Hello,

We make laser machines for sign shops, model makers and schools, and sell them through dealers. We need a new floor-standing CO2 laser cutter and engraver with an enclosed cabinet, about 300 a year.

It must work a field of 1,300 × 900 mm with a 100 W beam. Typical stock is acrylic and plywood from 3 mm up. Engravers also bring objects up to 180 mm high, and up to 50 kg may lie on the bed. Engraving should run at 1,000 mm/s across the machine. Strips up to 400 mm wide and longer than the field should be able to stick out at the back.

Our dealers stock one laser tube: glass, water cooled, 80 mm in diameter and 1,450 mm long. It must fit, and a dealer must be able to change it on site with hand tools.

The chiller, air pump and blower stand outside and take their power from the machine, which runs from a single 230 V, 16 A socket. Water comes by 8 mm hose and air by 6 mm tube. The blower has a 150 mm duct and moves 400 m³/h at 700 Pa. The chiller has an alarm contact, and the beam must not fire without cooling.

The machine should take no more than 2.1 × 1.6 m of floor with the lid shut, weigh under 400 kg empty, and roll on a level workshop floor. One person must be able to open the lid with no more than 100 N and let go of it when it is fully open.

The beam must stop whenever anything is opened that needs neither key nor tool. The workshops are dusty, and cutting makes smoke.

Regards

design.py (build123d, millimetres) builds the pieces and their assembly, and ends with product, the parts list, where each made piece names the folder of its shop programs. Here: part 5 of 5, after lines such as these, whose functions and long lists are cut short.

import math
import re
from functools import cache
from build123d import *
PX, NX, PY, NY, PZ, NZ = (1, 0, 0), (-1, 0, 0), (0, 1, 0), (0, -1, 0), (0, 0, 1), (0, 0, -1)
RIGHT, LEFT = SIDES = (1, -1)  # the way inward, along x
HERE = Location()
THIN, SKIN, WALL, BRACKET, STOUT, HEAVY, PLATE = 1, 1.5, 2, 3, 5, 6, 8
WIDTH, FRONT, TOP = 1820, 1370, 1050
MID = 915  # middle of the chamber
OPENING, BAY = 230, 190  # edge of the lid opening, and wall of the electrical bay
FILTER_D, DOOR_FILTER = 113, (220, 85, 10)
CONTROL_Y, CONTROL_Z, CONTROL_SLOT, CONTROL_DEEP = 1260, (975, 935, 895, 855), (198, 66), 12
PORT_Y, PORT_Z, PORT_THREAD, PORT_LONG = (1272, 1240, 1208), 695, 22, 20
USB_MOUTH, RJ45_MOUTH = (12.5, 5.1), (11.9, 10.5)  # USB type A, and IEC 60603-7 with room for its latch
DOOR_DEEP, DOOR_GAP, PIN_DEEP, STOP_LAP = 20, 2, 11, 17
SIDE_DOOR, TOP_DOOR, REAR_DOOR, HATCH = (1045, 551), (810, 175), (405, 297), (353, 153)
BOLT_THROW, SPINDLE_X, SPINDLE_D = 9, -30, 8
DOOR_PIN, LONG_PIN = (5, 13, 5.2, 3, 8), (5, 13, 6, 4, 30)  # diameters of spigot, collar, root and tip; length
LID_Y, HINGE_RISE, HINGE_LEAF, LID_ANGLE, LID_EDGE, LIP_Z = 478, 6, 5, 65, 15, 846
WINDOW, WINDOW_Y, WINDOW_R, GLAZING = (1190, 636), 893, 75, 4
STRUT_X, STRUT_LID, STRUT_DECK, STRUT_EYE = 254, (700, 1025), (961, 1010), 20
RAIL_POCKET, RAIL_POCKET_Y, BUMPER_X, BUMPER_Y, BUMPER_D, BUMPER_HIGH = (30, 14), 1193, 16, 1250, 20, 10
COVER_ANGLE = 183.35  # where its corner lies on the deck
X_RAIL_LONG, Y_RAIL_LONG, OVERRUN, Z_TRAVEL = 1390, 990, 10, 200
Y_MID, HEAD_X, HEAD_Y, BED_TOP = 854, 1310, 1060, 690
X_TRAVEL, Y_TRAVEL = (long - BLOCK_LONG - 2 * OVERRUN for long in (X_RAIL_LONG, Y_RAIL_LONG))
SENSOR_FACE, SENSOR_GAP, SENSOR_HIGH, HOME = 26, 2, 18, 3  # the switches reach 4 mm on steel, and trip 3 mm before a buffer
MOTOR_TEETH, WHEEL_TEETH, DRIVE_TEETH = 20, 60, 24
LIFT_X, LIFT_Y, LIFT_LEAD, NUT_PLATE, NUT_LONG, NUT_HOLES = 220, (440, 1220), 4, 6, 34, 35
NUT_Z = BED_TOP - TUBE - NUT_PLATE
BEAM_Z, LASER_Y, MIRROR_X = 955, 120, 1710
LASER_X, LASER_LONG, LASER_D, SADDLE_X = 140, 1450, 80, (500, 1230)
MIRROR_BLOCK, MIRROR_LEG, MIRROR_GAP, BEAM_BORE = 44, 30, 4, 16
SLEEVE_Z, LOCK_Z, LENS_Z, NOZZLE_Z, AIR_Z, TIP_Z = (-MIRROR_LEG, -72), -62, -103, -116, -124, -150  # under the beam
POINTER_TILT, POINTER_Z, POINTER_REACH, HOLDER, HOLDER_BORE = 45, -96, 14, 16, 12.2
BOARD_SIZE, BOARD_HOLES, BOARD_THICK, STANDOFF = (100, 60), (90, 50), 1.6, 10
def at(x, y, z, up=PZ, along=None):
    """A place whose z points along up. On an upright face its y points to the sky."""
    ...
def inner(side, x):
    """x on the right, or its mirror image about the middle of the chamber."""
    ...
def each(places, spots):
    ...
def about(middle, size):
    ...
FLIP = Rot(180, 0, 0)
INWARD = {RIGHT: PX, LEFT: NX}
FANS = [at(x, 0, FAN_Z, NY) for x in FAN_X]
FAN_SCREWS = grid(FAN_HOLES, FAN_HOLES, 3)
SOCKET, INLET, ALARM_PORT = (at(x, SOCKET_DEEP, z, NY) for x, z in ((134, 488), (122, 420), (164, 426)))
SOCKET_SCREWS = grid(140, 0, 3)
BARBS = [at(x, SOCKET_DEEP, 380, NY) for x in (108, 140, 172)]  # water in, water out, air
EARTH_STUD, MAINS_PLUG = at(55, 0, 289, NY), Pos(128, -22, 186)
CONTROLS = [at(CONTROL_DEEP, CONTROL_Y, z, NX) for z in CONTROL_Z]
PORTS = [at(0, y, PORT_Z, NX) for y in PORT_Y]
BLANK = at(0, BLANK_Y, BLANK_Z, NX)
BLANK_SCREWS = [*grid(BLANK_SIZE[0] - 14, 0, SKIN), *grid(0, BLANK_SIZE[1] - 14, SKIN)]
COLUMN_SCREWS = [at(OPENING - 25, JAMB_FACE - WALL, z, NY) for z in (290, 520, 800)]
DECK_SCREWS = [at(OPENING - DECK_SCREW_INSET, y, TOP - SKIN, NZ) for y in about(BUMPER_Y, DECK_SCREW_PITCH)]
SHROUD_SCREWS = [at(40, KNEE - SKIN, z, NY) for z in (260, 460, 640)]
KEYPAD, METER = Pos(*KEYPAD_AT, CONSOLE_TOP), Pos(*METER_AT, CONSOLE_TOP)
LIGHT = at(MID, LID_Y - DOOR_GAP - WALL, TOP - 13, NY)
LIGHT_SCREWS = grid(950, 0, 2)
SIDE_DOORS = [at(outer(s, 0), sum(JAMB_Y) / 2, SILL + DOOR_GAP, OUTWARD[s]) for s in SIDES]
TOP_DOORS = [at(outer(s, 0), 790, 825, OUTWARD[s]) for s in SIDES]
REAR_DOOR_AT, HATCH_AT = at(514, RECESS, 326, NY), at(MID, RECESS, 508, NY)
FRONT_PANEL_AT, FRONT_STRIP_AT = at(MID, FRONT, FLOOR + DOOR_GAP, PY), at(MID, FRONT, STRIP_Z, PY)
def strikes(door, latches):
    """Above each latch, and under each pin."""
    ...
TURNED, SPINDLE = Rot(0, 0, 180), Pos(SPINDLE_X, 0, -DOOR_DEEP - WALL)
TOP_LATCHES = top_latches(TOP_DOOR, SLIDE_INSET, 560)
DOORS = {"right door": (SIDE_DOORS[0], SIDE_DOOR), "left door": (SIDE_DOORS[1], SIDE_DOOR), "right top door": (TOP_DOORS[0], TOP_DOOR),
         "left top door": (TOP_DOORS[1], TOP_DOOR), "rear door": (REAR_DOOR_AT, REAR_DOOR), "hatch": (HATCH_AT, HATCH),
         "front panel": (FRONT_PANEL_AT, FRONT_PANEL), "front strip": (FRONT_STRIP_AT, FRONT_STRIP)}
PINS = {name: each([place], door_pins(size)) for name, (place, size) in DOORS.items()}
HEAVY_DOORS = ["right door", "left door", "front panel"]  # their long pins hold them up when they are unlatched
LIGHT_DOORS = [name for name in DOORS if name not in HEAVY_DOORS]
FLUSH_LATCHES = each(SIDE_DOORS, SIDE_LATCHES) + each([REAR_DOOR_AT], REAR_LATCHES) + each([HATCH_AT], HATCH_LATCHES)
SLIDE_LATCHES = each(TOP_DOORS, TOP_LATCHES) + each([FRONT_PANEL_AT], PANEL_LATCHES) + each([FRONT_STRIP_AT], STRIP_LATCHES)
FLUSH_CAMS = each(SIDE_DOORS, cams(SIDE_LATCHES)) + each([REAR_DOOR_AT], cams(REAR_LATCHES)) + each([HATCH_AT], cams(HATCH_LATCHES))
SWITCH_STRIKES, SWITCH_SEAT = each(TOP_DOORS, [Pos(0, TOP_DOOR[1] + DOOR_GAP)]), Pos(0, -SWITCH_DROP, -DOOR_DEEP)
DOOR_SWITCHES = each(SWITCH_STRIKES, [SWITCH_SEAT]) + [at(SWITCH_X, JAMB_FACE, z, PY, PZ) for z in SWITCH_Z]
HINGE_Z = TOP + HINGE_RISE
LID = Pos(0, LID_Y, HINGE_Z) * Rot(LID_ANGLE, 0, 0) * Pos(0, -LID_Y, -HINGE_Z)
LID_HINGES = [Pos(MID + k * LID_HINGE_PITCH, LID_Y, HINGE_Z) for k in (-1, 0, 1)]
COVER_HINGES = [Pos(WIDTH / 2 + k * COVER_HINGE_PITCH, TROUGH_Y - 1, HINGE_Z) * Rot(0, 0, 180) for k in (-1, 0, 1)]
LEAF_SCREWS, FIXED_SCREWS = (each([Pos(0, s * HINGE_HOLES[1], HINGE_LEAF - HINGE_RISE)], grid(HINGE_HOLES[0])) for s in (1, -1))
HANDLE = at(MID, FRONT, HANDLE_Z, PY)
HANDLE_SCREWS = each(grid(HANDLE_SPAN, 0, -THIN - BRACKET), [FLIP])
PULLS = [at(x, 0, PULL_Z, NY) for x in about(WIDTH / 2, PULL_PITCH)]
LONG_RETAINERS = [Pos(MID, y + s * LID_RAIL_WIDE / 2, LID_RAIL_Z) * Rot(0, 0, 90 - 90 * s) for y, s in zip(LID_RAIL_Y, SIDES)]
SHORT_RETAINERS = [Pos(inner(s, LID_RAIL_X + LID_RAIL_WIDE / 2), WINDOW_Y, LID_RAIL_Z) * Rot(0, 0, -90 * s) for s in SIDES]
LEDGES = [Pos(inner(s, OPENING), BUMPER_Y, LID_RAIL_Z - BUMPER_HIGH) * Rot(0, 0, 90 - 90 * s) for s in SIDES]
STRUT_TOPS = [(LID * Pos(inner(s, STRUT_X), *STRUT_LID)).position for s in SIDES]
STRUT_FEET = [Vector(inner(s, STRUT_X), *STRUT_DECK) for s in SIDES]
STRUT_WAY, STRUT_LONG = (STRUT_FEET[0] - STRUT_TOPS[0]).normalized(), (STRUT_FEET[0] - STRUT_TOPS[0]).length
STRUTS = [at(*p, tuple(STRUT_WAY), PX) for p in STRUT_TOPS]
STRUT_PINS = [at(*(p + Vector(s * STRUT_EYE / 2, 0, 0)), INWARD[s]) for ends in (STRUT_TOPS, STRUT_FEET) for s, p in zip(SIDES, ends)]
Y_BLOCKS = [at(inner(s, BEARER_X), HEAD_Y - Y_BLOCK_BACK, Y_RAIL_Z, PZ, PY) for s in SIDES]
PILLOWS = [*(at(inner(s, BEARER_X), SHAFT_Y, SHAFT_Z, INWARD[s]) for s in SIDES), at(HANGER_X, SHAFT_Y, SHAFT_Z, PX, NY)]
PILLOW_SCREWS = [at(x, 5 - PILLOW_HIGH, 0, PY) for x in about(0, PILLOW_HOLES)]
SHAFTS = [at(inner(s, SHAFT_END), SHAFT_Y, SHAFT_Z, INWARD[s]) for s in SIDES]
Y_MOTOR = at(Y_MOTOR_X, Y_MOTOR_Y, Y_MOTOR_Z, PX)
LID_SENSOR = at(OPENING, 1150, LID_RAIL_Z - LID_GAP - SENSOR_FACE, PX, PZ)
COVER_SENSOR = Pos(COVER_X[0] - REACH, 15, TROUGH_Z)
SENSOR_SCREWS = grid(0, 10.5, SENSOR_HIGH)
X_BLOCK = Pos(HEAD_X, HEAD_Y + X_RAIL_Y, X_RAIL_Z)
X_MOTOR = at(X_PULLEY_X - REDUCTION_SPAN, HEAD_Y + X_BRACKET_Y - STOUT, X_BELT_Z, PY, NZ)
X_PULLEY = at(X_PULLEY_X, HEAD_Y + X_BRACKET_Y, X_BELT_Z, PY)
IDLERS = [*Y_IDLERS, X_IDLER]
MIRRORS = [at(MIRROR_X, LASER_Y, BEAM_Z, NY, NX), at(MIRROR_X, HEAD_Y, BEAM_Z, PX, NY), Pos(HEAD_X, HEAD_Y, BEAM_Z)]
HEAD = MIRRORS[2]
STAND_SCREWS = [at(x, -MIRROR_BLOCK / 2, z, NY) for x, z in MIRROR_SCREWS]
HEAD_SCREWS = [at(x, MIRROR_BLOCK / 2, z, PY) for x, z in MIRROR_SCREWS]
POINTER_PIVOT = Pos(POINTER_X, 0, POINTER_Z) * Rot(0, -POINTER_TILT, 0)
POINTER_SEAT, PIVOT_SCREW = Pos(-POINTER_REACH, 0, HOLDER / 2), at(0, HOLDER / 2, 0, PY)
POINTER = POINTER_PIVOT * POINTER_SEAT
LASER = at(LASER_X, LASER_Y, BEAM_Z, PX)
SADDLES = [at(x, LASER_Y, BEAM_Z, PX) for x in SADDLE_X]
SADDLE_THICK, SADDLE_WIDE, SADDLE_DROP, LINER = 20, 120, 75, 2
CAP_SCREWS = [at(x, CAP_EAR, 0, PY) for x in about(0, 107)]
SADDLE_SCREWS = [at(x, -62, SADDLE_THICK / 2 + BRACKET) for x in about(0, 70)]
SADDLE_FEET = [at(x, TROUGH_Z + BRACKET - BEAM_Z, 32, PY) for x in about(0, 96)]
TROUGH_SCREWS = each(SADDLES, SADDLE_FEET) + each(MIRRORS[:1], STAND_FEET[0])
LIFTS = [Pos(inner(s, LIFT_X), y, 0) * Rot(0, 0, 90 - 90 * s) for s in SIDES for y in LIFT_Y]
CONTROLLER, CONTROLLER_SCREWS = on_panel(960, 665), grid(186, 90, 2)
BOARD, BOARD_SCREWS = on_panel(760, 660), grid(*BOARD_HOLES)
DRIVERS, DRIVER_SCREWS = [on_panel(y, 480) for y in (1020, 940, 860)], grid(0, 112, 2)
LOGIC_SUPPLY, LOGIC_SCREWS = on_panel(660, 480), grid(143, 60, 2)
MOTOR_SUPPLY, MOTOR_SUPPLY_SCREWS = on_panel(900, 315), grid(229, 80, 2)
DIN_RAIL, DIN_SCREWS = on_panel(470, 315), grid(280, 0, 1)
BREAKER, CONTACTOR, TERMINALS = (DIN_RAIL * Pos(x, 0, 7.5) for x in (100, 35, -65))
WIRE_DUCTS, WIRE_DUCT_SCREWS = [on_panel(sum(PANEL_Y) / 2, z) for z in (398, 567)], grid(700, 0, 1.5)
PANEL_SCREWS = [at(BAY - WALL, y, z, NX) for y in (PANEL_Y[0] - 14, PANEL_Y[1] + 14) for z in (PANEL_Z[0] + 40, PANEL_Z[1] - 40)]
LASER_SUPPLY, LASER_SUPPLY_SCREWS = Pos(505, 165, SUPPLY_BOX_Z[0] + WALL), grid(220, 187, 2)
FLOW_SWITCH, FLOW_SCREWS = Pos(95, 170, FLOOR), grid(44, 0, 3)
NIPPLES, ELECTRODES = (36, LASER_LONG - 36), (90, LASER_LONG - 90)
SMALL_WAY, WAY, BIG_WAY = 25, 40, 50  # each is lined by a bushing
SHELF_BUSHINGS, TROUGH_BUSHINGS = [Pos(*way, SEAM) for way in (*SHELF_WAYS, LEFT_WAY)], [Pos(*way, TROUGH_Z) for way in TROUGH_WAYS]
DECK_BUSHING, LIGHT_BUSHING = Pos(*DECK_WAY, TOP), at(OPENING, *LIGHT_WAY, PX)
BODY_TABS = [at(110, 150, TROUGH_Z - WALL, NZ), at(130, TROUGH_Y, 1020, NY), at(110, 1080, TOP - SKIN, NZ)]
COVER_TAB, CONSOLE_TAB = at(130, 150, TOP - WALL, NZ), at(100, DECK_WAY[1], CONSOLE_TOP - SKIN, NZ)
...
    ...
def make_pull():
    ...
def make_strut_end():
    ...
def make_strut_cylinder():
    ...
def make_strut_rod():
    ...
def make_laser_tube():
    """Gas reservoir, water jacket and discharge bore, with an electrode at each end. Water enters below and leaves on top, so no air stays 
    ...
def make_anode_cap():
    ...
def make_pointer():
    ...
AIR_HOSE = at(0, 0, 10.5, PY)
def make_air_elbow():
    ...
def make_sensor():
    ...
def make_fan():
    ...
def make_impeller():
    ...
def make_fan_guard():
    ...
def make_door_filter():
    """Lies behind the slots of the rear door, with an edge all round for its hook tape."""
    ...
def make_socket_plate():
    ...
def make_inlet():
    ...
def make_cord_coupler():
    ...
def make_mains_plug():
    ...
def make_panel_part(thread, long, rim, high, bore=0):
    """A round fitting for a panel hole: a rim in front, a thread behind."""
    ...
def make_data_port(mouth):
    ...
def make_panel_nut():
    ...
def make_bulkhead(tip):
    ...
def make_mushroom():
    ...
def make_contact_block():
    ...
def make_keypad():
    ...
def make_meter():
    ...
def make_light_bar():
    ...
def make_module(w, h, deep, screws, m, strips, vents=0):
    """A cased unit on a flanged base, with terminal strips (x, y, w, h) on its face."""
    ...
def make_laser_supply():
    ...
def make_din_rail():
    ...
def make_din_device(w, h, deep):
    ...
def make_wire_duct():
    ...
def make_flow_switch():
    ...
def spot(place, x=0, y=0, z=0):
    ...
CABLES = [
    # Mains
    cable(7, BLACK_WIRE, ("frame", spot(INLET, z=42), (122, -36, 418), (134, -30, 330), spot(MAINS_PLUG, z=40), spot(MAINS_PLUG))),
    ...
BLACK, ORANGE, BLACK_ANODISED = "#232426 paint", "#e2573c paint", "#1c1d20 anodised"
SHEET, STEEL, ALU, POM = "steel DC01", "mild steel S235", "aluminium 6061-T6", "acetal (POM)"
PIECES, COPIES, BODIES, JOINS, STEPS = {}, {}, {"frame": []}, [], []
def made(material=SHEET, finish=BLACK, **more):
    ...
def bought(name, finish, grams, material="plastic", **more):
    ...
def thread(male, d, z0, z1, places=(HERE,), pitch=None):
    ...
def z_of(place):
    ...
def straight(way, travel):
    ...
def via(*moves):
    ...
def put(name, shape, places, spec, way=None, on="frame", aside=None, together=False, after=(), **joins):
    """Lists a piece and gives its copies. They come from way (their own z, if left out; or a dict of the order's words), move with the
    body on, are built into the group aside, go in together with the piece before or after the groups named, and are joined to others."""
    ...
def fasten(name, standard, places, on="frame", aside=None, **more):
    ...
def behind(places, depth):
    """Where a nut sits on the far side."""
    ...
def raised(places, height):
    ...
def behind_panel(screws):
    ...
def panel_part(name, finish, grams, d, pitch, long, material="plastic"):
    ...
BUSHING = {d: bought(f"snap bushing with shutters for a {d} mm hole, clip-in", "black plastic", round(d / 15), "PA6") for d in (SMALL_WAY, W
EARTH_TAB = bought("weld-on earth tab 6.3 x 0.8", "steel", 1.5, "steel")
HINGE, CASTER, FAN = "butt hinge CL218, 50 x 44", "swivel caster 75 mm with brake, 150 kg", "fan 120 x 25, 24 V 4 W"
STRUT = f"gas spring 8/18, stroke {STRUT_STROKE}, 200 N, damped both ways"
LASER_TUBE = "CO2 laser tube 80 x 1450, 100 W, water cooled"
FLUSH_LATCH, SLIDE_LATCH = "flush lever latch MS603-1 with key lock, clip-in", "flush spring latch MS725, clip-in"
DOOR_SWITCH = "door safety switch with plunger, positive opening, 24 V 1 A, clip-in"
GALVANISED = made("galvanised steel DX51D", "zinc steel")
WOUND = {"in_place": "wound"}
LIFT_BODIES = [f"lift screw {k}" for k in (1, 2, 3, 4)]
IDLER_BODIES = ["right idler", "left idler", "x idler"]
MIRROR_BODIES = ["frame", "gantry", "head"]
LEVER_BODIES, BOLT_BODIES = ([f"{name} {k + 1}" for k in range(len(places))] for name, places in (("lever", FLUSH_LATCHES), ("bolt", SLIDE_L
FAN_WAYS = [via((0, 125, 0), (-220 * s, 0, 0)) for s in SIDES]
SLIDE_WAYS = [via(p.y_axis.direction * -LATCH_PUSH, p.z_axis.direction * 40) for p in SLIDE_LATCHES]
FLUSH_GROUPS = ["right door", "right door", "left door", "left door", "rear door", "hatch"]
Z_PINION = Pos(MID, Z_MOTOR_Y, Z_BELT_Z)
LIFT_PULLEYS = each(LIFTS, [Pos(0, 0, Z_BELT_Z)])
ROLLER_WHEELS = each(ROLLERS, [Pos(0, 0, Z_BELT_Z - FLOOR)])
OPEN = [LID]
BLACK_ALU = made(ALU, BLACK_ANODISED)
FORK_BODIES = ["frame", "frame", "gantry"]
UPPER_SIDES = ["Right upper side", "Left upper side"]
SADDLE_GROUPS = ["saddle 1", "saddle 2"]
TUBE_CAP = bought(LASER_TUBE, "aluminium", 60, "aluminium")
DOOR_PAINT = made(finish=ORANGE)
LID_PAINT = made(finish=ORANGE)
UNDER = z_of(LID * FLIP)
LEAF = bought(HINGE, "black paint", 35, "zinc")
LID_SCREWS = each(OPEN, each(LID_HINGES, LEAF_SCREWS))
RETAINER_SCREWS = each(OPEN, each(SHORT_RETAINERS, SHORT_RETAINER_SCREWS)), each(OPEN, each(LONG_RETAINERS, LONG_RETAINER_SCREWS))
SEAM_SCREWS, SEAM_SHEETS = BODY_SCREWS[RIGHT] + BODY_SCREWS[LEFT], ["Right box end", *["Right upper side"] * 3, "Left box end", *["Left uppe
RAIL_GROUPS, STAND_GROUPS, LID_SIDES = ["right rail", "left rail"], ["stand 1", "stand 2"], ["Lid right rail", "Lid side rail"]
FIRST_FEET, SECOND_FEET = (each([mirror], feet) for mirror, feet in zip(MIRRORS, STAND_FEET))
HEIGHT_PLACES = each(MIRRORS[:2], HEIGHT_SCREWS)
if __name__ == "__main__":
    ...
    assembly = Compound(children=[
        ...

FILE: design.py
        *put("Pointer arm", make_pointer_arm(), HEAD, BLACK_ALU, straight(NZ, 70), "lens tube", "mirror 3", clamp="Lens tube"),  # Pointer arm
        *fasten("Pointer arm screw", "ISO4762 M4x16", HEAD * ARM_SCREW, "lens tube", "mirror 3"),  # Pointer arm screw
        *put("Pointer holder", make_pointer_holder(), HEAD * POINTER_PIVOT, BLACK_ALU, PY, "lens tube", "mirror 3"),  # Pointer holder
        *fasten("Pointer pivot", "ISO4762 M4x25", HEAD * POINTER_PIVOT * PIVOT_SCREW, "lens tube", "mirror 3"),  # Pointer pivot
        *put("Pointer", make_pointer(), HEAD * POINTER, panel_part("red dot pointer 5 V 5 mW, M12 x 1", BLACK_ANODISED, 12, 12, 1, 30, "aluminium"), None, "lens tube", "mirror 3"),  # Pointer
        *fasten("Pointer nut", "ISO4035 M12x1", behind([HEAD * POINTER], HOLDER), "lens tube", "mirror 3", way=via((11, 0, -11), (0, 0, -40))),  # Pointer nut
        *put("Air elbow", make_air_elbow(), HEAD * AIR_PORT, panel_part("push-in elbow 6 mm, M5", "#2850b8 plastic", 6, 5, 0.8, 4), None, "lens tube", "mirror 3"),  # Air elbow
        *put("First stand", make_first_stand(), MIRRORS[0], made(STEEL), NZ, aside="stand 1"),  # First stand
        *put("Second stand", make_second_stand(), MIRRORS[1], made(STEEL), NZ, "gantry", "stand 2"),  # Second stand
        *put("Mirror shelf", make_mirror_shelf(), MIRRORS[:2], made(STEEL), PZ, MIRROR_BODIES[:2], STAND_GROUPS),  # Mirror shelf
        *fasten("Stand nut", "CLINCH M4", behind(each(MIRRORS[:2], STAND_SCREWS), MIRROR_BLOCK + BRACKET), MIRROR_BODIES[:2], STAND_GROUPS, press="Mirror shelf"),  # Stand nut
        *fasten("Height nut", "CLINCH M5", behind(HEIGHT_PLACES, 2 * BRACKET), MIRROR_BODIES[:2], STAND_GROUPS, press="Mirror shelf"),  # Height nut
        *fasten("Height washer", "ISO7089 M5", HEIGHT_PLACES, MIRROR_BODIES[:2], STAND_GROUPS),  # Height washer
        *fasten("Height screw", "ISO4762 M5x10", raised(HEIGHT_PLACES, WASHERS[5][1]), MIRROR_BODIES[:2], STAND_GROUPS),  # Height screw
        *fasten("Second stand washer", "ISO7089 M5", SECOND_FEET, "gantry", after=["stand 2"]),  # Second stand washer
        *fasten("Second stand screw", "ISO4762 M5x12", raised(SECOND_FEET, WASHERS[5][1]), "gantry"),  # Second stand screw
        *fasten("Second mirror screw", "ISO4762 M4x50", each(MIRRORS[1:2], STAND_SCREWS), "gantry", after=["mirror 2"]),  # Second mirror screw
        *fasten("Head screw", "ISO4762 M4x50", each([HEAD], HEAD_SCREWS), "head", after=["mirror 3"]),  # Head screw

        # Electrics of the lower body
        *put("Electrical plate", make_electrical_plate(), HERE, GALVANISED, NX, aside="electrical plate"),  # Electrical plate
        *fasten("Module nut", "CLINCH M4", behind_panel(PANEL_M4), aside="electrical plate", press="Electrical plate"),  # Module nut
        *fasten("Driver nut", "CLINCH M3", behind_panel(PANEL_M3), aside="electrical plate", press="Electrical plate"),  # Driver nut
        *fasten("Plate screw", "ISO4762 M5x8", PANEL_SCREWS, after=["electrical plate"]),  # Plate screw
        *put("Controller", make_module(174, 125, 35, CONTROLLER_SCREWS, 4, [(0, 52, 150, 10), (0, -52, 150, 10)]), CONTROLLER, bought("DSP laser controller RDC6445, 24 V 2 A", "#d5d5d0 paint", 600, "steel")),  # Controller
        *put("Driver", make_module(34, 104, 75, DRIVER_SCREWS, 3, [(0, 26, 12, 36), (0, -24, 12, 40)]), DRIVERS, bought("stepper driver DM556, 20 to 50 V, 5.6 A", "black paint", 280, "aluminium")),  # Driver
        *put("Logic supply", make_module(129, 97, 30, LOGIC_SCREWS, 4, [(56, 0, 12, 66)], 9), LOGIC_SUPPLY, bought("power supply 230 V to 24 V 4.5 A, fused", "aluminium", 340, "aluminium")),  # Logic supply
        *put("Motor supply", make_module(215, 115, 50, MOTOR_SUPPLY_SCREWS, 4, [(98, 0, 12, 86)], 16), MOTOR_SUPPLY, bought("power supply 230 V to 48 V 7.3 A, fused", "aluminium", 760, "aluminium")),  # Motor supply
        *put("DIN rail", make_din_rail(), DIN_RAIL, bought("DIN rail 35 x 7.5 x 300", "zinc steel", 100, "steel")),  # DIN rail
        *put("Wire duct", make_wire_duct(), WIRE_DUCTS, bought("slotted wire duct 30 x 45 x 760", "#7d8ba0 plastic", 130, "PVC")),  # Wire duct
        *fasten("Module screw", "ISO7380 M4x8", PANEL_M4),  # Module screw
        *fasten("Driver screw", "ISO4762 M3x8", each(DRIVERS, DRIVER_SCREWS)),  # Driver screw
        *put("Breaker", make_din_device(36, 82, 66), BREAKER, bought("residual-current circuit breaker, two poles, 230 V C16 30 mA, clip-on", "white plastic", 220), clamp="DIN rail"),  # Breaker
        *put("Contactor", make_din_device(45, 78, 84), CONTACTOR, bought("contactor 230 V 18 A, coil 24 V, with two auxiliary contacts, clip-on", "#c8c8c4 plastic", 350), clamp="DIN rail"),  # Contactor
        *put("Terminals", make_din_device(110, 48, 42), TERMINALS, bought("terminal blocks 2.5 mm2, 18 ways, with earth, clip-on", "grey plastic", 180), clamp="DIN rail"),  # Terminals
        *put("Standoff", make_standoff(), each([BOARD], BOARD_SCREWS), bought("hexagon standoff M3 x 10", "brass", 2, "brass", threads=thread(True, 3, 0, -5) + thread(False, 3, STANDOFF, STANDOFF - 6))),  # Standoff
        *put("Interlock board", make_interlock_board(), BOARD * Pos(0, 0, STANDOFF), made("FR4", "green")),  # Interlock board
        *fasten("Board screw", "ISO4762 M3x6", each([BOARD * Pos(0, 0, STANDOFF + BOARD_THICK)], BOARD_SCREWS)),  # Board screw
        *put("Flow switch", make_flow_switch(), FLOW_SWITCH, bought("water flow switch, reed contact, 24 V", "white plastic", 70), via((0, 0, 40), (-200, 0, 0))),  # Flow switch
        *fasten("Flow switch screw", "ISO4762 M4x8", each([FLOW_SWITCH], FLOW_SCREWS)),  # Flow switch screw
        *put("Laser supply", make_laser_supply(), LASER_SUPPLY, bought("CO2 laser supply 100 W, 230 V 550 W in, 40 kV insulation, with fan", "black paint", 2800, "steel"), via((0, 0, 70), (0, -320, 0))),  # Laser supply
        *fasten("Laser supply screw", "ISO4762 M4x8", each([LASER_SUPPLY], LASER_SUPPLY_SCREWS), way=via((0, 0, 120), (0, -320, 0))),  # Laser supply screw
        *put("Fan", make_fan(), FANS, bought(FAN, "black plastic", 110), FAN_WAYS),  # Fan
        *put("Impeller", make_impeller(), FANS, bought(FAN, "black plastic", 40), together=True),  # Impeller
        *put("Fan filter", make_disc(FILTER_D, 5), FANS[0], bought("filter mat 113 x 5, washable", "grey plastic", 2)),  # Fan filter
        *put("Fan guard", make_fan_guard(), FANS, bought("fan guard 120 with clip-off grille", "black plastic", 35)),  # Fan guard
        *fasten("Fan screw", "ISO7380 M4x40", each(FANS, FAN_SCREWS)),  # Fan screw
        *fasten("Fan nut", "ISO10511 M4", behind(each(FANS, FAN_SCREWS), 3 + SKIN + 25), way=FAN_WAYS),  # Fan nut
        *put("Socket plate", make_socket_plate(), SOCKET, bought("socket plate, three outlets, 230 V 16 A", "white plastic", 150)),  # Socket plate
        *fasten("Socket screw", "ISO7380 M3x8", each([SOCKET], SOCKET_SCREWS)),  # Socket screw
        *put("Mains inlet", make_inlet(), INLET, bought("mains inlet IEC C20, 230 V 16 A, clip-in", "black plastic", 15), clamp="Socket pan"),  # Mains inlet
        *put("Cord coupler", make_cord_coupler(), INLET, bought("cord coupler IEC C19, moulded on its cord with a strain relief", "black plastic", 25), press="Mains inlet"),  # Cord coupler
        *put("Alarm port", make_panel_part(16, 12, 19, 8, 12), ALARM_PORT, panel_part("panel socket GX16 for the chiller's alarm", "chrome", 15, 16, 1.5, 12, "zinc")),  # Alarm port
        *put("Data port", make_data_port(USB_MOUTH), PORTS[:2], panel_part("panel coupler USB-A, M22 x 1", "chrome", 20, PORT_THREAD, 1, PORT_LONG, "zinc")),  # Data port
        *put("Network port", make_data_port(RJ45_MOUTH), PORTS[2], panel_part("panel coupler RJ45, M22 x 1", "chrome", 20, PORT_THREAD, 1, PORT_LONG, "zinc")),  # Network port
        *put("Data port nut", make_panel_nut(), behind(PORTS, SKIN), bought("panel nut M22 x 1, 25 across flats", "chrome", 5, "brass", threads=thread(False, PORT_THREAD, 0, 3, pitch=1)), via((40, 0, 0), (0, -200, 0))),  # Data port nut
        *fasten("Port nut", "ISO4035 M16x1.5", behind([ALARM_PORT], SKIN), way=straight(PY, 110)),  # Port nut
        *put("Water barb", make_bulkhead(8), BARBS[:2], panel_part("bulkhead hose barb 8 mm, M12 x 1", "brass", 25, 12, 1, 12, "brass")),  # Water barb
        *put("Air fitting", make_bulkhead(12), BARBS[2], panel_part("bulkhead push fitting 6 mm, M12 x 1", "#2850b8 plastic", 20, 12, 1, 12, "brass")),  # Air fitting
        *fasten("Bulkhead nut", "ISO4035 M12x1", behind(BARBS, SKIN), way=straight(PY, 110)),  # Bulkhead nut
        *fasten("Earth stud", "ISO4762 M5x16", behind([EARTH_STUD], SKIN), way=straight(PY, 130)),  # Earth stud
        *fasten("Earth nut", "ISO4032 M5", EARTH_STUD),  # Earth nut
        *fasten("Earth washer", "ISO7089 M5", EARTH_STUD * Pos(0, 0, NUTS["ISO4032"][5][1])),  # Earth washer
        *fasten("Earth lug nut", "ISO4032 M5", EARTH_STUD * Pos(0, 0, NUTS["ISO4032"][5][1] + WASHERS[5][1])),  # Earth lug nut
        *put("Mains plug", make_mains_plug(), MAINS_PLUG, bought("mains plug CEE 7/7, 16 A", "black plastic", 50), NY),  # Mains plug

        # The upper body, welded and coated on its own, then bolted on
        *put("Trough", make_trough(), HERE, made(), aside="upper body"),  # Trough
        *fasten("Trough nut", "CLINCH M5", behind(TROUGH_SCREWS, BRACKET + WALL), aside="upper body", press="Trough"),  # Trough nut
        *put("Hanger", make_hanger(), HERE, made(STEEL), PY, aside="upper body", weld="Trough"),  # Hanger
        *put("Right box end", make_right_box_end(), HERE, made(), NX, aside="upper body", weld="Trough"),  # Right box end
        *fasten("Blanking nut", "CLINCH M3", behind(each([BLANK], BLANK_SCREWS), 2 * SKIN), aside="upper body", press="Right box end"),  # Blanking nut
        *put("Left box end", make_left_box_end(), HERE, made(), PX, aside="upper body", weld="Trough"),  # Left box end
        *put("Right upper side", make_right_upper_side(), HERE, made(), PY, aside="upper body", weld=("Trough", "Right box end")),  # Right upper side
        *put("Left upper side", make_left_upper_side(), HERE, made(), PY, aside="upper body", weld=("Trough", "Left box end")),  # Left upper side
        *fasten("Body nut", "CLINCH M5", behind(SEAM_SCREWS, WALL + SKIN), aside="upper body", press=SEAM_SHEETS),  # Body nut
        *put("Rear deck", make_rear_deck(), HERE, made(), aside="upper body", weld=("Trough", "Right upper side", "Left upper side")),  # Rear deck
        *put("Pillar cap", make_pillar_cap(), HERE, made(), PY, aside="upper body", weld=("Left upper side", "Ledge-2")),  # Pillar cap
        *put("Top strike", make_strike(), each(TOP_DOORS, strikes(TOP_DOOR, TOP_LATCHES)), made(folder="strike"), [straight(INWARD[s], 60) for s in SIDES], aside="upper body", weld=UPPER_SIDES),  # Top strike
        *put("Switch strike", make_switch_strike(), SWITCH_STRIKES, made(), [straight(INWARD[s], 60) for s in SIDES], aside="upper body", weld=UPPER_SIDES),  # Switch strike
        *put("Ledge", make_ledge(), LEDGES, made(STEEL), aside="upper body", weld=UPPER_SIDES),  # Ledge
        *put("Strut plate", make_strut_plate(), [at(inner(s, OPENING), *STRUT_DECK, INWARD[s]) for s in SIDES], made(STEEL), aside="upper body", weld=UPPER_SIDES),  # Strut plate
        *put("Strut boss", make_strut_boss(), [at(inner(s, OPENING + HEAVY), *STRUT_DECK, INWARD[s]) for s in SIDES], made(STEEL), aside="upper body", weld="Strut plate"),  # Strut boss
        *put("Control pan", make_control_pan(), at(CONTROL_DEEP, CONTROL_Y, sum(CONTROL_Z) / 4, NX), made(), PX, aside="upper body", weld="Right upper side"),  # Control pan
        *put("Body earth tab", make_earth_tab(), BODY_TABS, EARTH_TAB, aside="upper body", weld=["Trough", "Trough", "Right upper side"]),  # Body earth tab
        *put("Trough bushing", make_bushing(WAY), TROUGH_BUSHINGS, BUSHING[WAY], via((0, 0, 20), (60, 0, 0), (0, 0, 260)), aside="upper body", clamp="Trough"),  # Trough bushing
        *put("Deck bushing", make_bushing(WAY), DECK_BUSHING, BUSHING[WAY], aside="upper body", clamp="Right upper side"),  # Deck bushing
        *put("Light bushing", make_bushing(SMALL_WAY), LIGHT_BUSHING, BUSHING[SMALL_WAY], aside="upper body", clamp="Right upper side"),  # Light bushing
        *put("Cover switch", make_sensor(), COVER_SENSOR, bought("inductive proximity switch SN04-D1, two-wire, 24 V", "#e8b820 plastic", 30), via((0, 0, 10), (80, 0, 0), (0, 0, 260)), aside="upper body"),  # Cover switch
        *fasten("Cover switch screw", "ISO4762 M3x25", behind(each([COVER_SENSOR], SENSOR_SCREWS), SENSOR_HIGH + WALL), aside="upper body"),  # Cover switch screw
        *fasten("Cover switch nut", "ISO4032 M3", each([COVER_SENSOR], SENSOR_SCREWS), aside="upper body"),  # Cover switch nut
        *put("Key switch", make_panel_part(22, 14, 29, 8, 6), CONTROLS[0], panel_part("key switch 22 mm, laser on, 230 V 10 A", "chrome", 25, 22, 1, 14), aside="upper body"),  # Key switch
        *put("Off button", make_panel_part(22, 14, 29, 14), CONTROLS[1], panel_part("push button 22 mm, off", "#c8281e plastic", 20, 22, 1, 14), aside="upper body"),  # Off button
        *put("Stop ring", make_ring(22.4, 42, 0.8), CONTROLS[2], bought("legend ring for an emergency stop", "#e8c020 plastic", 2), aside="upper body"),  # Stop ring
        *put("Stop button", make_mushroom(), CONTROLS[2] * Pos(0, 0, 0.8), panel_part("emergency stop 22 mm, latching", "#c8281e plastic", 35, 22, 1, 14), aside="upper body"),  # Stop button
        *put("Start button", make_panel_part(22, 14, 29, 14), CONTROLS[3], panel_part("push button 22 mm, start", "#2f9e5a plastic", 20, 22, 1, 14), aside="upper body"),  # Start button
        *put("Contact block", make_contact_block(), each(CONTROLS, [Pos(0, 0, -SKIN)]), bought("contact block with ring nut, 230 V 10 A", "black plastic", 30, threads=thread(False, 22, 0, -14, pitch=1)), PX, aside="upper body"),  # Contact block
        *put("Light bar", make_light_bar(), LIGHT, bought("LED light bar 970 mm, 24 V 12 W", "white plastic", 200), NZ, aside="upper body"),  # Light bar
        *fasten("Light screw", "ISO7380 M3x5", each([LIGHT], LIGHT_SCREWS), aside="upper body", way=straight(NY, 40)),  # Light screw
        *fasten("Body screw", "ISO4762 M5x8", SEAM_SCREWS, way=[via((0, 0, -60), (-100 * s, 0, 0)) for s in SIDES], after=["upper body"]),  # Body screw
        *fasten("Hanger screw", "ISO4762 M6x12", each(PILLOWS[2:], PILLOW_SCREWS), way=via((0, 0, -70), (0, 450, 0))),  # Hanger screw
        *put("Lid switch", make_sensor(), LID_SENSOR, bought("inductive proximity switch PSN17-8DN, NPN, 24 V, range 8 mm", "#e8b820 plastic", 30)),  # Lid switch
        *fasten("Lid switch screw", "ISO4762 M3x25", each([LID_SENSOR], SENSOR_SCREWS)),  # Lid switch screw
        *fasten("Lid switch nut", "ISO4032 M3", behind(each([LID_SENSOR], SENSOR_SCREWS), SENSOR_HIGH + SKIN)),  # Lid switch nut
        *put("Bumper", make_bumper(), each(LEDGES, [Pos(BUMPER_X, 0)]), bought("rubber bumper 20 x 10 with M5 stud, 70 Shore A", "black rubber", 7, "rubber", threads=thread(True, 5, 0, -8))),  # Bumper
        *put("Door switch", make_door_switch(), DOOR_SWITCHES, bought(DOOR_SWITCH, "black plastic", 12), [straight(z_of(p), 60) for p in DOOR_SWITCHES], clamp=["Switch strike-1", "Switch strike-2", "Right jamb", "Right jamb"]),  # Door switch
        *put("Door plunger", make_door_plunger(), DOOR_SWITCHES, bought(DOOR_SWITCH, "white plastic", 2), together=True),  # Door plunger
        *put("Blanking plate", make_blanking_plate(), BLANK, made(finish=ORANGE)),  # Blanking plate
        *fasten("Blanking screw", "ISO7380 M3x6", each([BLANK], BLANK_SCREWS)),  # Blanking screw

        # Console
        *put("Console", make_console(), HERE, made(finish=ORANGE), aside="console"),  # Console
        *put("Inner cheek", make_inner_cheek(), HERE, made(finish=ORANGE), PX, aside="console", weld="Console"),  # Inner cheek
        *fasten("Column nut", "CLINCH M5", behind(COLUMN_SCREWS, 2 * WALL) + behind(DECK_SCREWS, SKIN + WALL), aside="console", press="Inner cheek"),  # Column nut
        *put("Outer cheek", make_outer_cheek(), HERE, made(finish=ORANGE), NX, aside="console", weld="Console"),  # Outer cheek
        *put("Console earth tab", make_earth_tab(), CONSOLE_TAB, EARTH_TAB, aside="console", weld="Console"),  # Console earth tab
        *fasten("Column screw", "ISO4762 M5x8", COLUMN_SCREWS, way=via((0, -20, 0), (60, 0, 0)), after=["console"]),  # Column screw
        *fasten("Deck washer", "ISO7089 M5", DECK_SCREWS),  # Deck washer
        *fasten("Deck screw", "ISO7380 M5x8", raised(DECK_SCREWS, WASHERS[5][1])),  # Deck screw
        *put("Shroud", make_shroud(), HERE, made(), aside="shroud"),  # Shroud
        *fasten("Shroud nut", "CLINCH M5", behind(SHROUD_SCREWS, SKIN + WALL), aside="shroud", press="Shroud"),  # Shroud nut
        *put("Shroud cap", make_shroud_cap(), HERE, made(), PZ, aside="shroud", weld="Shroud"),  # Shroud cap
        *fasten("Shroud screw", "ISO4762 M5x8", SHROUD_SCREWS, way=via((0, -20, 0), (25, 0, 0), (0, -200, 0)), after=["shroud"]),  # Shroud screw
        *put("Keypad", make_keypad(), KEYPAD, bought("keypad with LCD for RDC6445, clip-in", "#2a1614 plastic", 250), clamp="Console"),  # Keypad
        *put("Meter", make_meter(), METER, bought("panel meter 30 mA, clip-in", "#2a1614 plastic", 70), clamp="Console"),  # Meter

        # Laser tube and first mirror
        *put("Saddle foot", make_saddle_foot(), SADDLES, made(STEEL), PZ, aside=SADDLE_GROUPS),  # Saddle foot
        *put("Saddle", make_saddle(), SADDLES, made(POM, "white plastic"), NX, aside=SADDLE_GROUPS),  # Saddle
        *fasten("Saddle screw", "ISO4762 M5x20", each(SADDLES, SADDLE_SCREWS), aside=SADDLE_GROUPS),  # Saddle screw
        *fasten("Saddle foot screw", "ISO4762 M5x8", each(SADDLES, SADDLE_FEET), after=SADDLE_GROUPS),  # Saddle foot screw
        *put("Laser tube", make_laser_tube(), LASER, bought(LASER_TUBE, "clear", 2900, "glass"), PZ),  # Laser tube
        *put("Rear mirror cap", make_disc(38, 14), LASER, TUBE_CAP, together=True, glue="Laser tube"),  # Rear mirror cap
        *put("Output cap", make_ring(12, 38, 14), LASER * Pos(0, 0, LASER_LONG - 14), TUBE_CAP, together=True, glue="Laser tube"),  # Output cap
        *put("Liner", make_ring(LASER_D - LINER_SQUEEZE, SADDLE_BORE + LINER_SQUEEZE, SADDLE_THICK), each(SADDLES, [Pos(0, 0, -SADDLE_THICK / 2)]), bought("silicone foam tape 20 x 2", "black rubber", 4, "silicone foam"), WOUND),  # Liner

        *put("Saddle cap", make_saddle_cap(), SADDLES, made(POM, "white plastic"), PZ, clamp="Liner"),  # Saddle cap
        *fasten("Cap screw", "ISO4762 M5x25", each(SADDLES, CAP_SCREWS)),  # Cap screw
        *put("Anode cap", make_anode_cap(), LASER * at(-LASER_D / 2, 0, ELECTRODES[0], NX), bought("anode cap, 40 kV", "#c8281e rubber", 8, "silicone"), press="Laser tube"),  # Anode cap
        *fasten("First stand washer", "ISO7089 M5", FIRST_FEET, after=["stand 1"]),  # First stand washer
        *fasten("First stand screw", "ISO4762 M5x10", raised(FIRST_FEET, WASHERS[5][1])),  # First stand screw
        *fasten("Mirror screw", "ISO4762 M4x50", each(MIRRORS[:1], STAND_SCREWS), after=["mirror 1"]),  # Mirror screw

        # Tube cover
        *put("Tube cover", make_tube_cover(), HERE, made(finish=ORANGE), PZ, "tube cover", "tube cover"),  # Tube cover
        *put("Cover earth tab", make_earth_tab(), COVER_TAB, EARTH_TAB, None, "tube cover", "tube cover", weld="Tube cover"),  # Cover earth tab
        *put("Pull", make_pull(), PULLS, bought("recessed pull 108 x 42, clip-in", "#e6e6e6 plastic", 25), None, "tube cover", "tube cover", clamp="Tube cover"),  # Pull
        *put("Cover hinge leaf", make_moving_leaf(), COVER_HINGES, LEAF, None, "tube cover", "tube cover"),  # Cover hinge leaf
        *put("Cover hinge", make_fixed_leaf(), COVER_HINGES, LEAF, together=True),  # Cover hinge
        *fasten("Cover leaf screw", "ISO10642 M4x14", each(COVER_HINGES, LEAF_SCREWS), "tube cover", "tube cover"),  # Cover leaf screw
        *fasten("Cover leaf nut", "ISO10511 M4", behind(each(COVER_HINGES, LEAF_SCREWS), HINGE_LEAF + WALL), "tube cover", "tube cover"),  # Cover leaf nut
        *fasten("Cover hinge screw", "ISO10642 M4x14", each(COVER_HINGES, FIXED_SCREWS), after=["tube cover"]),  # Cover hinge screw
        *fasten("Cover hinge nut", "ISO10511 M4", behind(each(COVER_HINGES, FIXED_SCREWS), HINGE_LEAF + WALL), way=via((0, 0, -60), (0, 400, 0))),  # Cover hinge nut

        # Doors
        *put("Side door", make_side_door(), SIDE_DOORS, DOOR_PAINT, aside=["right door", "left door"]),  # Side door
        *put("Top door", make_top_door(), TOP_DOORS, DOOR_PAINT, aside=["right top door", "left top door"]),  # Top door
        *put("Rear door", make_rear_door(), REAR_DOOR_AT, DOOR_PAINT, aside="rear door"),  # Rear door
        *put("Hatch", make_hatch(), HATCH_AT, DOOR_PAINT, aside="hatch"),  # Hatch
        *put("Front panel", make_front_panel(), FRONT_PANEL_AT, DOOR_PAINT, aside="front panel"),  # Front panel
        *put("Front strip", make_front_strip(), FRONT_STRIP_AT, DOOR_PAINT, aside="front strip"),  # Front strip
        *put("Door pin", make_door_pin(), [p for name in LIGHT_DOORS for p in PINS[name]], made(STEEL, ORANGE), aside=LIGHT_DOORS, weld=["Top door-1", "Top door-2", "Rear door", "Hatch", "Front strip"]),  # Door pin
        *put("Long door pin", make_long_door_pin(), [p for name in HEAVY_DOORS for p in PINS[name]], made(STEEL, ORANGE), aside=HEAVY_DOORS, weld=["Side door-1", "Side door-2", "Front panel"]),  # Long door pin
        *put("Door earth tab", make_earth_tab(), DOOR_TABS, EARTH_TAB, aside=["right door", "rear door"], weld=["Side door-1", "Rear door"]),  # Door earth tab
        *put("Door filter", make_door_filter(), REAR_DOOR_AT, bought("filter mat 220 x 85 x 10 on hook tape, washable", "grey plastic", 6), PY, aside="rear door", glue="Rear door"),  # Door filter
        *put("Flush latch", make_flush_latch(), FLUSH_LATCHES, bought(FLUSH_LATCH, "black paint", 70, "zinc"), aside=FLUSH_GROUPS, clamp=["Side door-1", "Side door-1", "Side door-2", "Side door-2", "Rear door", "Hatch"]),  # Flush latch
        *put("Latch lever", make_latch_lever(), FLUSH_LATCHES, bought(FLUSH_LATCH, "black paint", 40, "zinc", threads=thread(False, 5, 0, -9, [SPINDLE * FLIP])), on=LEVER_BODIES, together=True),  # Latch lever
        *put("Long cam", make_cam(), FLUSH_CAMS, bought("latch cam 42", "zinc steel", 18, "steel"), on=LEVER_BODIES, aside=FLUSH_GROUPS),  # Long cam
        *fasten("Long cam screw", "ISO7380 M5x10", raised(FLUSH_CAMS, BRACKET), LEVER_BODIES, FLUSH_GROUPS),  # Long cam screw
        *put("Small latch", make_slide_latch(), SLIDE_LATCHES, bought(SLIDE_LATCH, "#c8c8c0 paint", 25, "zinc"), SLIDE_WAYS, after=DOORS, clamp=["Top door-1", "Top door-2", "Front panel", "Front strip"]),  # Small latch
        *put("Latch bolt", make_latch_bolt(), SLIDE_LATCHES, bought(SLIDE_LATCH, "#c8c8c0 paint", 25, "zinc"), on=BOLT_BODIES, together=True),  # Latch bolt

        # Lid
        *put("Lid right rail", make_lid_right_rail(), LID * SIDE_RAILS[0], LID_PAINT, None, "lid", "lid"),  # Lid right rail
        *put("Lid side rail", make_lid_side_rail(), LID * SIDE_RAILS[1], LID_PAINT, None, "lid", "lid"),  # Lid side rail
        *put("Lid rear rail", make_lid_rear_rail(), LID * CROSS_RAILS[0], LID_PAINT, UNDER, "lid", "lid", weld=tuple(LID_SIDES)),  # Lid rear rail
        *put("Lid front rail", make_lid_front_rail(), LID * CROSS_RAILS[1], LID_PAINT, UNDER, "lid", "lid", weld=tuple(LID_SIDES)),  # Lid front rail
        *fasten("Side rail nut", "CLINCH M3", behind(RETAINER_SCREWS[0], THIN + SKIN), "lid", "lid", press=LID_SIDES),  # Side rail nut
        *fasten("Cross rail nut", "CLINCH M3", behind(RETAINER_SCREWS[1], 2 * THIN), "lid", "lid", press=["Lid rear rail", "Lid front rail"]),  # Cross rail nut
        *put("Lid skin", make_lid_skin(), LID, LID_PAINT, None, "lid", "lid", weld=(*LID_SIDES, "Lid rear rail", "Lid front rail")),  # Lid skin
        *put("Strut lug", make_strut_lug(), [LID * at(inner(s, STRUT_X - STRUT_EYE / 2), *STRUT_LID, INWARD[s]) for s in SIDES], made(STEEL, ORANGE), UNDER, "lid", "lid", weld=LID_SIDES),  # Strut lug
        *put("Window", make_window(), LID * Pos(MID, WINDOW_Y, TOP - THIN), made("acrylic", "clear"), UNDER, "lid", "lid"),  # Window
        *put("Long retainer", make_long_retainer(), each(OPEN, LONG_RETAINERS), LID_PAINT, UNDER, "lid", "lid"),  # Long retainer
        *put("Short retainer", make_short_retainer(), each(OPEN, SHORT_RETAINERS), LID_PAINT, UNDER, "lid", "lid"),  # Short retainer
        *fasten("Retainer screw", "ISO7380 M3x6", sum(RETAINER_SCREWS, []), "lid", "lid"),  # Retainer screw
        *put("Handle", make_handle(), LID * HANDLE, bought("bow handle, 120 between screws", "black plastic", 45, "PA6", threads=thread(False, 6, -THIN - BRACKET, -18, HANDLE_SCREWS)), None, "lid", "lid"),  # Handle
        *put("Handle plate", make_handle_plate(), LID * HANDLE, made(STEEL, ORANGE), z_of(LID * HANDLE * FLIP), "lid", "lid"),  # Handle plate
        *fasten("Handle screw", "ISO7380 M6x16", each([LID * HANDLE], HANDLE_SCREWS), "lid", "lid"),  # Handle screw
        *put("Lid hinge leaf", make_moving_leaf(), each(OPEN, LID_HINGES), LEAF, None, "lid", "lid"),  # Lid hinge leaf
        *put("Lid hinge", make_fixed_leaf(), LID_HINGES, LEAF, together=True),  # Lid hinge
        *fasten("Lid leaf screw", "ISO10642 M4x14", LID_SCREWS, "lid", "lid"),  # Lid leaf screw
        *fasten("Lid leaf nut", "ISO10511 M4", behind(LID_SCREWS, HINGE_LEAF + THIN), "lid", "lid"),  # Lid leaf nut
        *fasten("Lid hinge screw", "ISO10642 M4x14", each(LID_HINGES, FIXED_SCREWS), after=["lid"]),  # Lid hinge screw
        *fasten("Lid hinge nut", "ISO10511 M4", behind(each(LID_HINGES, FIXED_SCREWS), HINGE_LEAF + WALL)),  # Lid hinge nut
        *put("Gas spring", make_strut_cylinder(), STRUTS, bought(STRUT, "black paint", 160, "steel"), [PX, NX], ["right spring", "left spring"]),  # Gas spring
        *put("Gas spring end", make_strut_end(), STRUTS, bought(STRUT, "zinc steel", 30, "steel"), on=["right spring", "left spring"], together=True),  # Gas spring end
        *put("Gas spring rod", make_strut_rod(), STRUTS, bought(STRUT, "chrome", 100, "steel"), on=["right rod", "left rod"], together=True),  # Gas spring rod
        *put("Spring pin", make_shoulder_screw(), STRUT_PINS, bought("shoulder screw 8 x 20, M6", "zinc steel", 15, "steel", threads=thread(True, 6, -STRUT_EYE, -STRUT_EYE - PLATE)), None, ["lid", "frame"]),  # Spring pin
    ])

    def hung(place, high, lift):
        """With its cams turned down, a door tips outward on the shoulders of its pins, and lifts off them."""
        out, tip = Vector(z_of(place)), math.ceil(math.degrees(math.asin((DOOR_DEEP + 4) / high)))
        return {"turn": {"at": list((place * Pos(0, -DOOR_GAP, DOOR_PIN[1] / 2 - PIN_DEEP)).position), "axis": list(place.x_axis.direction), "angle": tip},
                **via(Vector(0, 0, lift) + out * lift * math.tan(math.radians(tip)), out * 120)}

    # How each group that was built aside goes in
    GROUPS = {"rear wall": straight(NY, 300), "console": via((0, 0, 3), (0, 420, 0)), "shroud": straight(NX, 250), "left shaft": straight(PX, 900), "electrical plate": straight(NX, 300),
              "stand 1": via((0, 0, 10), (-10, 0, 0), (0, 0, 400)),
              **{name: hung(place, size[1], (LONG_PIN if name in HEAVY_DOORS else DOOR_PIN)[-1]) for name, (place, size) in DOORS.items()}}

    def order():
        steps, groups = [], {}
        for group, how, copies, name in STEPS:
            if how:
                (groups.setdefault(group, []) if group else steps).append({"put": copies, **how})
            else:
                steps += [{"group": name, "steps": groups[name]}, {"put": copies, **GROUPS.get(name, straight(PZ, 700))}]
        return steps

    def spin(name, on, place):
        return {"name": name, "type": "hinge", "on": on, "moves": name, "at": list(place.position), "axis": z_of(place)}

    def slide(name, on, moves, place, axis, span):
        return {"name": name, "type": "slide", "on": on, "moves": moves, "at": list(place.position), "axis": axis, "range": span}

    X_RANGE, Y_RANGE, Z_RANGE = about(MID - HEAD_X, X_TRAVEL), about(Y_MID - HEAD_Y, Y_TRAVEL), about(0, Z_TRAVEL)
    FOCUS_RANGE = [SLEEVE_Z[1] - BARREL_Z[0], SLEEVE_Z[0] - RELIEF - BARREL_Z[0]]
    STROKE = STRUT_LONG - math.dist(STRUT_LID, STRUT_DECK)
    BELT_TURN = 360 / (3 * DRIVE_TEETH)  # degrees of a drive pulley to a millimetre

    product = {
        "name": "CO2 laser cutter 1390",
        "yearly": 300,
        "pieces": PIECES,
        "bodies": BODIES,
        "joins": JOINS,
        "joints": [
            slide("y", "frame", "gantry", Y_BLOCKS[0], PY, Y_RANGE),
            slide("x", "gantry", "head", X_BLOCK, PX, X_RANGE),
            slide("z", "frame", "bed", LIFTS[0] * Pos(0, 0, NUT_Z), PZ, Z_RANGE),
            {"name": "lid", "type": "hinge", "on": "frame", "moves": "lid", "at": [MID, LID_Y, HINGE_Z], "axis": PX, "range": [-LID_ANGLE, 0], "holds_by": ["Gas spring-1", "Gas spring rod-1"]},  # they hold it open; under 25 degrees it sinks onto its bumpers
            {"name": "tube cover", "type": "hinge", "on": "frame", "moves": "tube cover", "at": list(COVER_HINGES[1].position), "axis": NX, "range": [0, COVER_ANGLE], "holds_by": "hand"},
            {**slide("focus", "head", "lens tube", HEAD * Pos(0, 0, LOCK_Z), PZ, FOCUS_RANGE), "comes_out": True, "holds_by": ["Focus screw-1", "Lens tube-1"]},
            spin("y shaft", "frame", SHAFTS[0]), spin("y rotor", "frame", Y_MOTOR), spin("x rotor", "gantry", X_MOTOR), spin("x pulley", "gantry", X_PULLEY),
            *(spin(name, on, place) for name, on, place in zip(IDLER_BODIES, FORK_BODIES, IDLERS)),
            spin("z rotor", "frame", Z_PINION), spin("right roller", "frame", ROLLER_WHEELS[0]), spin("left roller", "frame", ROLLER_WHEELS[1]),
            *(spin(name, "frame", place) for name, place in zip(LIFT_BODIES, LIFT_PULLEYS)),
            *(spin(f"{side} spring", "lid", at(*top, PX)) for side, top in zip(("right", "left"), STRUT_TOPS)),
            *({**spin(name, "frame", place * SPINDLE), "range": [-90, 0], "holds_by": [f"Latch lever-{k}", f"Flush latch-{k}"]} for k, (name, place) in enumerate(zip(LEVER_BODIES, FLUSH_LATCHES), 1)),
            *({**slide(name, "frame", name, place, list(place.y_axis.direction), [-BOLT_THROW, 0]), "holds_by": [f"Latch bolt-{k}", f"Small latch-{k}"]}
              for k, (name, place) in enumerate(zip(BOLT_BODIES, SLIDE_LATCHES), 1)),
            *(slide(f"{side} rod", f"{side} spring", f"{side} rod", place, z_of(place), [-STROKE - 1, 0]) for side, place in zip(("right", "left"), STRUTS)),
        ],
        "loops": [{"between": [f"{side} rod", "frame"], "at": list(foot), "axis": PX} for side, foot in zip(("right", "left"), STRUT_FEET)],
        "stops": [
            {"joint": "y", "at": Y_RANGE[0], "between": ["Y block-1", "Y buffer-1"]}, {"joint": "y", "at": Y_RANGE[1], "between": ["Y block-1", "Y buffer-3"]},
            {"joint": "x", "at": X_RANGE[0], "between": ["X block-1", "X buffer-1"]}, {"joint": "x", "at": X_RANGE[1], "between": ["X block-1", "X buffer-3"]},
            {"joint": "z", "at": Z_RANGE[0], "between": ["Lift nut-1", "Stop collar-1"]}, {"joint": "z", "at": Z_RANGE[1], "between": ["Nut plate-1", "Stop collar-2"]},
            {"joint": "lid", "at": -LID_ANGLE, "between": ["Lid right rail-1", "Bumper-1"]}, {"joint": "lid", "at": 0, "between": ["Gas spring rod-1", "Gas spring-1"]},
            {"joint": "right rod", "at": 0, "between": ["Gas spring rod-1", "Gas spring-1"]}, {"joint": "left rod", "at": 0, "between": ["Gas spring rod-2", "Gas spring-2"]},
            {"joint": "tube cover", "at": 0, "between": ["Tube cover-1", "Trough-1"]}, {"joint": "tube cover", "at": COVER_ANGLE, "between": ["Tube cover-1", "Rear deck-1"]},
            {"joint": "focus", "at": FOCUS_RANGE[1], "between": ["Lens tube-1", "Head sleeve-1"]},
        ],
        "couples": [
            {"follows": "y shaft", "drive": "y", "ratio": -BELT_TURN, "between": ["Y pulley-1", "Y belt clamp-1"], "belt": "Y belt-1"},
            {"follows": "y rotor", "drive": "y shaft", "between": ["Y pinion-1", "Y wheel-1"], "belt": "Y reduction belt-1"},
            {"follows": "right idler", "drive": "y shaft", "between": ["Idler-1", "Y pulley-1"], "belt": "Y belt-1"},
            {"follows": "left idler", "drive": "y shaft", "between": ["Idler-2", "Y pulley-2"], "belt": "Y belt-2"},
            {"follows": "x pulley", "drive": "x", "ratio": -BELT_TURN, "between": ["X pulley-1", "X belt clamp-1"], "belt": "X belt-1"},
            {"follows": "x rotor", "drive": "x pulley", "between": ["X pinion-1", "X pulley-1"], "belt": "X reduction belt-1"},
            {"follows": "x idler", "drive": "x pulley", "between": ["Idler-3", "X pulley-1"], "belt": "X belt-1"},
            *({"follows": name, "drive": "z", "ratio": -360 / LIFT_LEAD, "between": [f"Lift screw-{k}", f"Lift nut-{k}"], "unit": True} for k, name in enumerate(LIFT_BODIES, 1)),
            {"follows": "z rotor", "drive": "lift screw 1", "between": ["Z pinion-1", "Lift pulley-1"], "belt": "Z belt-1"},
            *({"follows": name, "drive": "z rotor", "between": [f"Roller-{k}", "Z pinion-1"], "belt": "Z belt-1", "crossed": True} for k, name in enumerate(("right roller", "left roller"), 1)),
        ],
        # Peak is 0.9 of the holding torque through the gearing: X 1.2 N m and Y 2 N m at 3:1 on an 11.5 mm radius; Z, at 2:1 on a
        # 4 mm lead, is what the motor keeps at 300 rpm. Rated holds at cutting speeds; at top speed a stepper keeps about a fifth
        "drives": [
            {"joint": "x", "by": ["X motor-1", "X rotor-1"], "rated": 150, "peak": 280, "speed": 1000},
            {"joint": "y", "by": ["Y motor-1", "Y rotor-1"], "rated": 250, "peak": 470, "speed": 500},
            {"joint": "z", "by": ["Z motor-1", "Z rotor-1"], "rated": 1500, "peak": 2500, "speed": 10},
        ],
        "tools": [{"on": "Nozzle-1", "at": [HEAD_X, HEAD_Y, BEAM_Z + TIP_Z], "payload_kg": 0}, {"on": "Duct-2", "at": [MID, Y_MID, BED_TOP], "payload_kg": 50}],
        "carries": [{"on": ["Duct-1", "Duct-2", "Duct-3"], "newtons": 500}],
        "cables": CABLES,
        "order": order(),
        "show": [{"move": {"z": 95, "x": -900}, "seconds": 1.2}, {"move": {"y": -550}, "seconds": 1}, {"move": {"x": 120}, "seconds": 1.1}, {"move": {"y": 100}, "seconds": 1.2},
                 {"move": {"x": 0, "y": 0, "z": 0}, "seconds": 0.7}, {"move": {"lid": -LID_ANGLE}, "seconds": 0.9}, {"move": {"lid": 0}, "seconds": 0.9}],
        "spec": {"grams": 300000, "volts": 230, "watts": 1200,
                 "flows": [{"of": "air", "bar": 0.4, "in": list(spot(HEAD * AIR_PORT * AIR_HOSE, z=18)), "out": [HEAD_X, HEAD_Y, BEAM_Z + TIP_Z + 1], "bore": 2}]},
    }
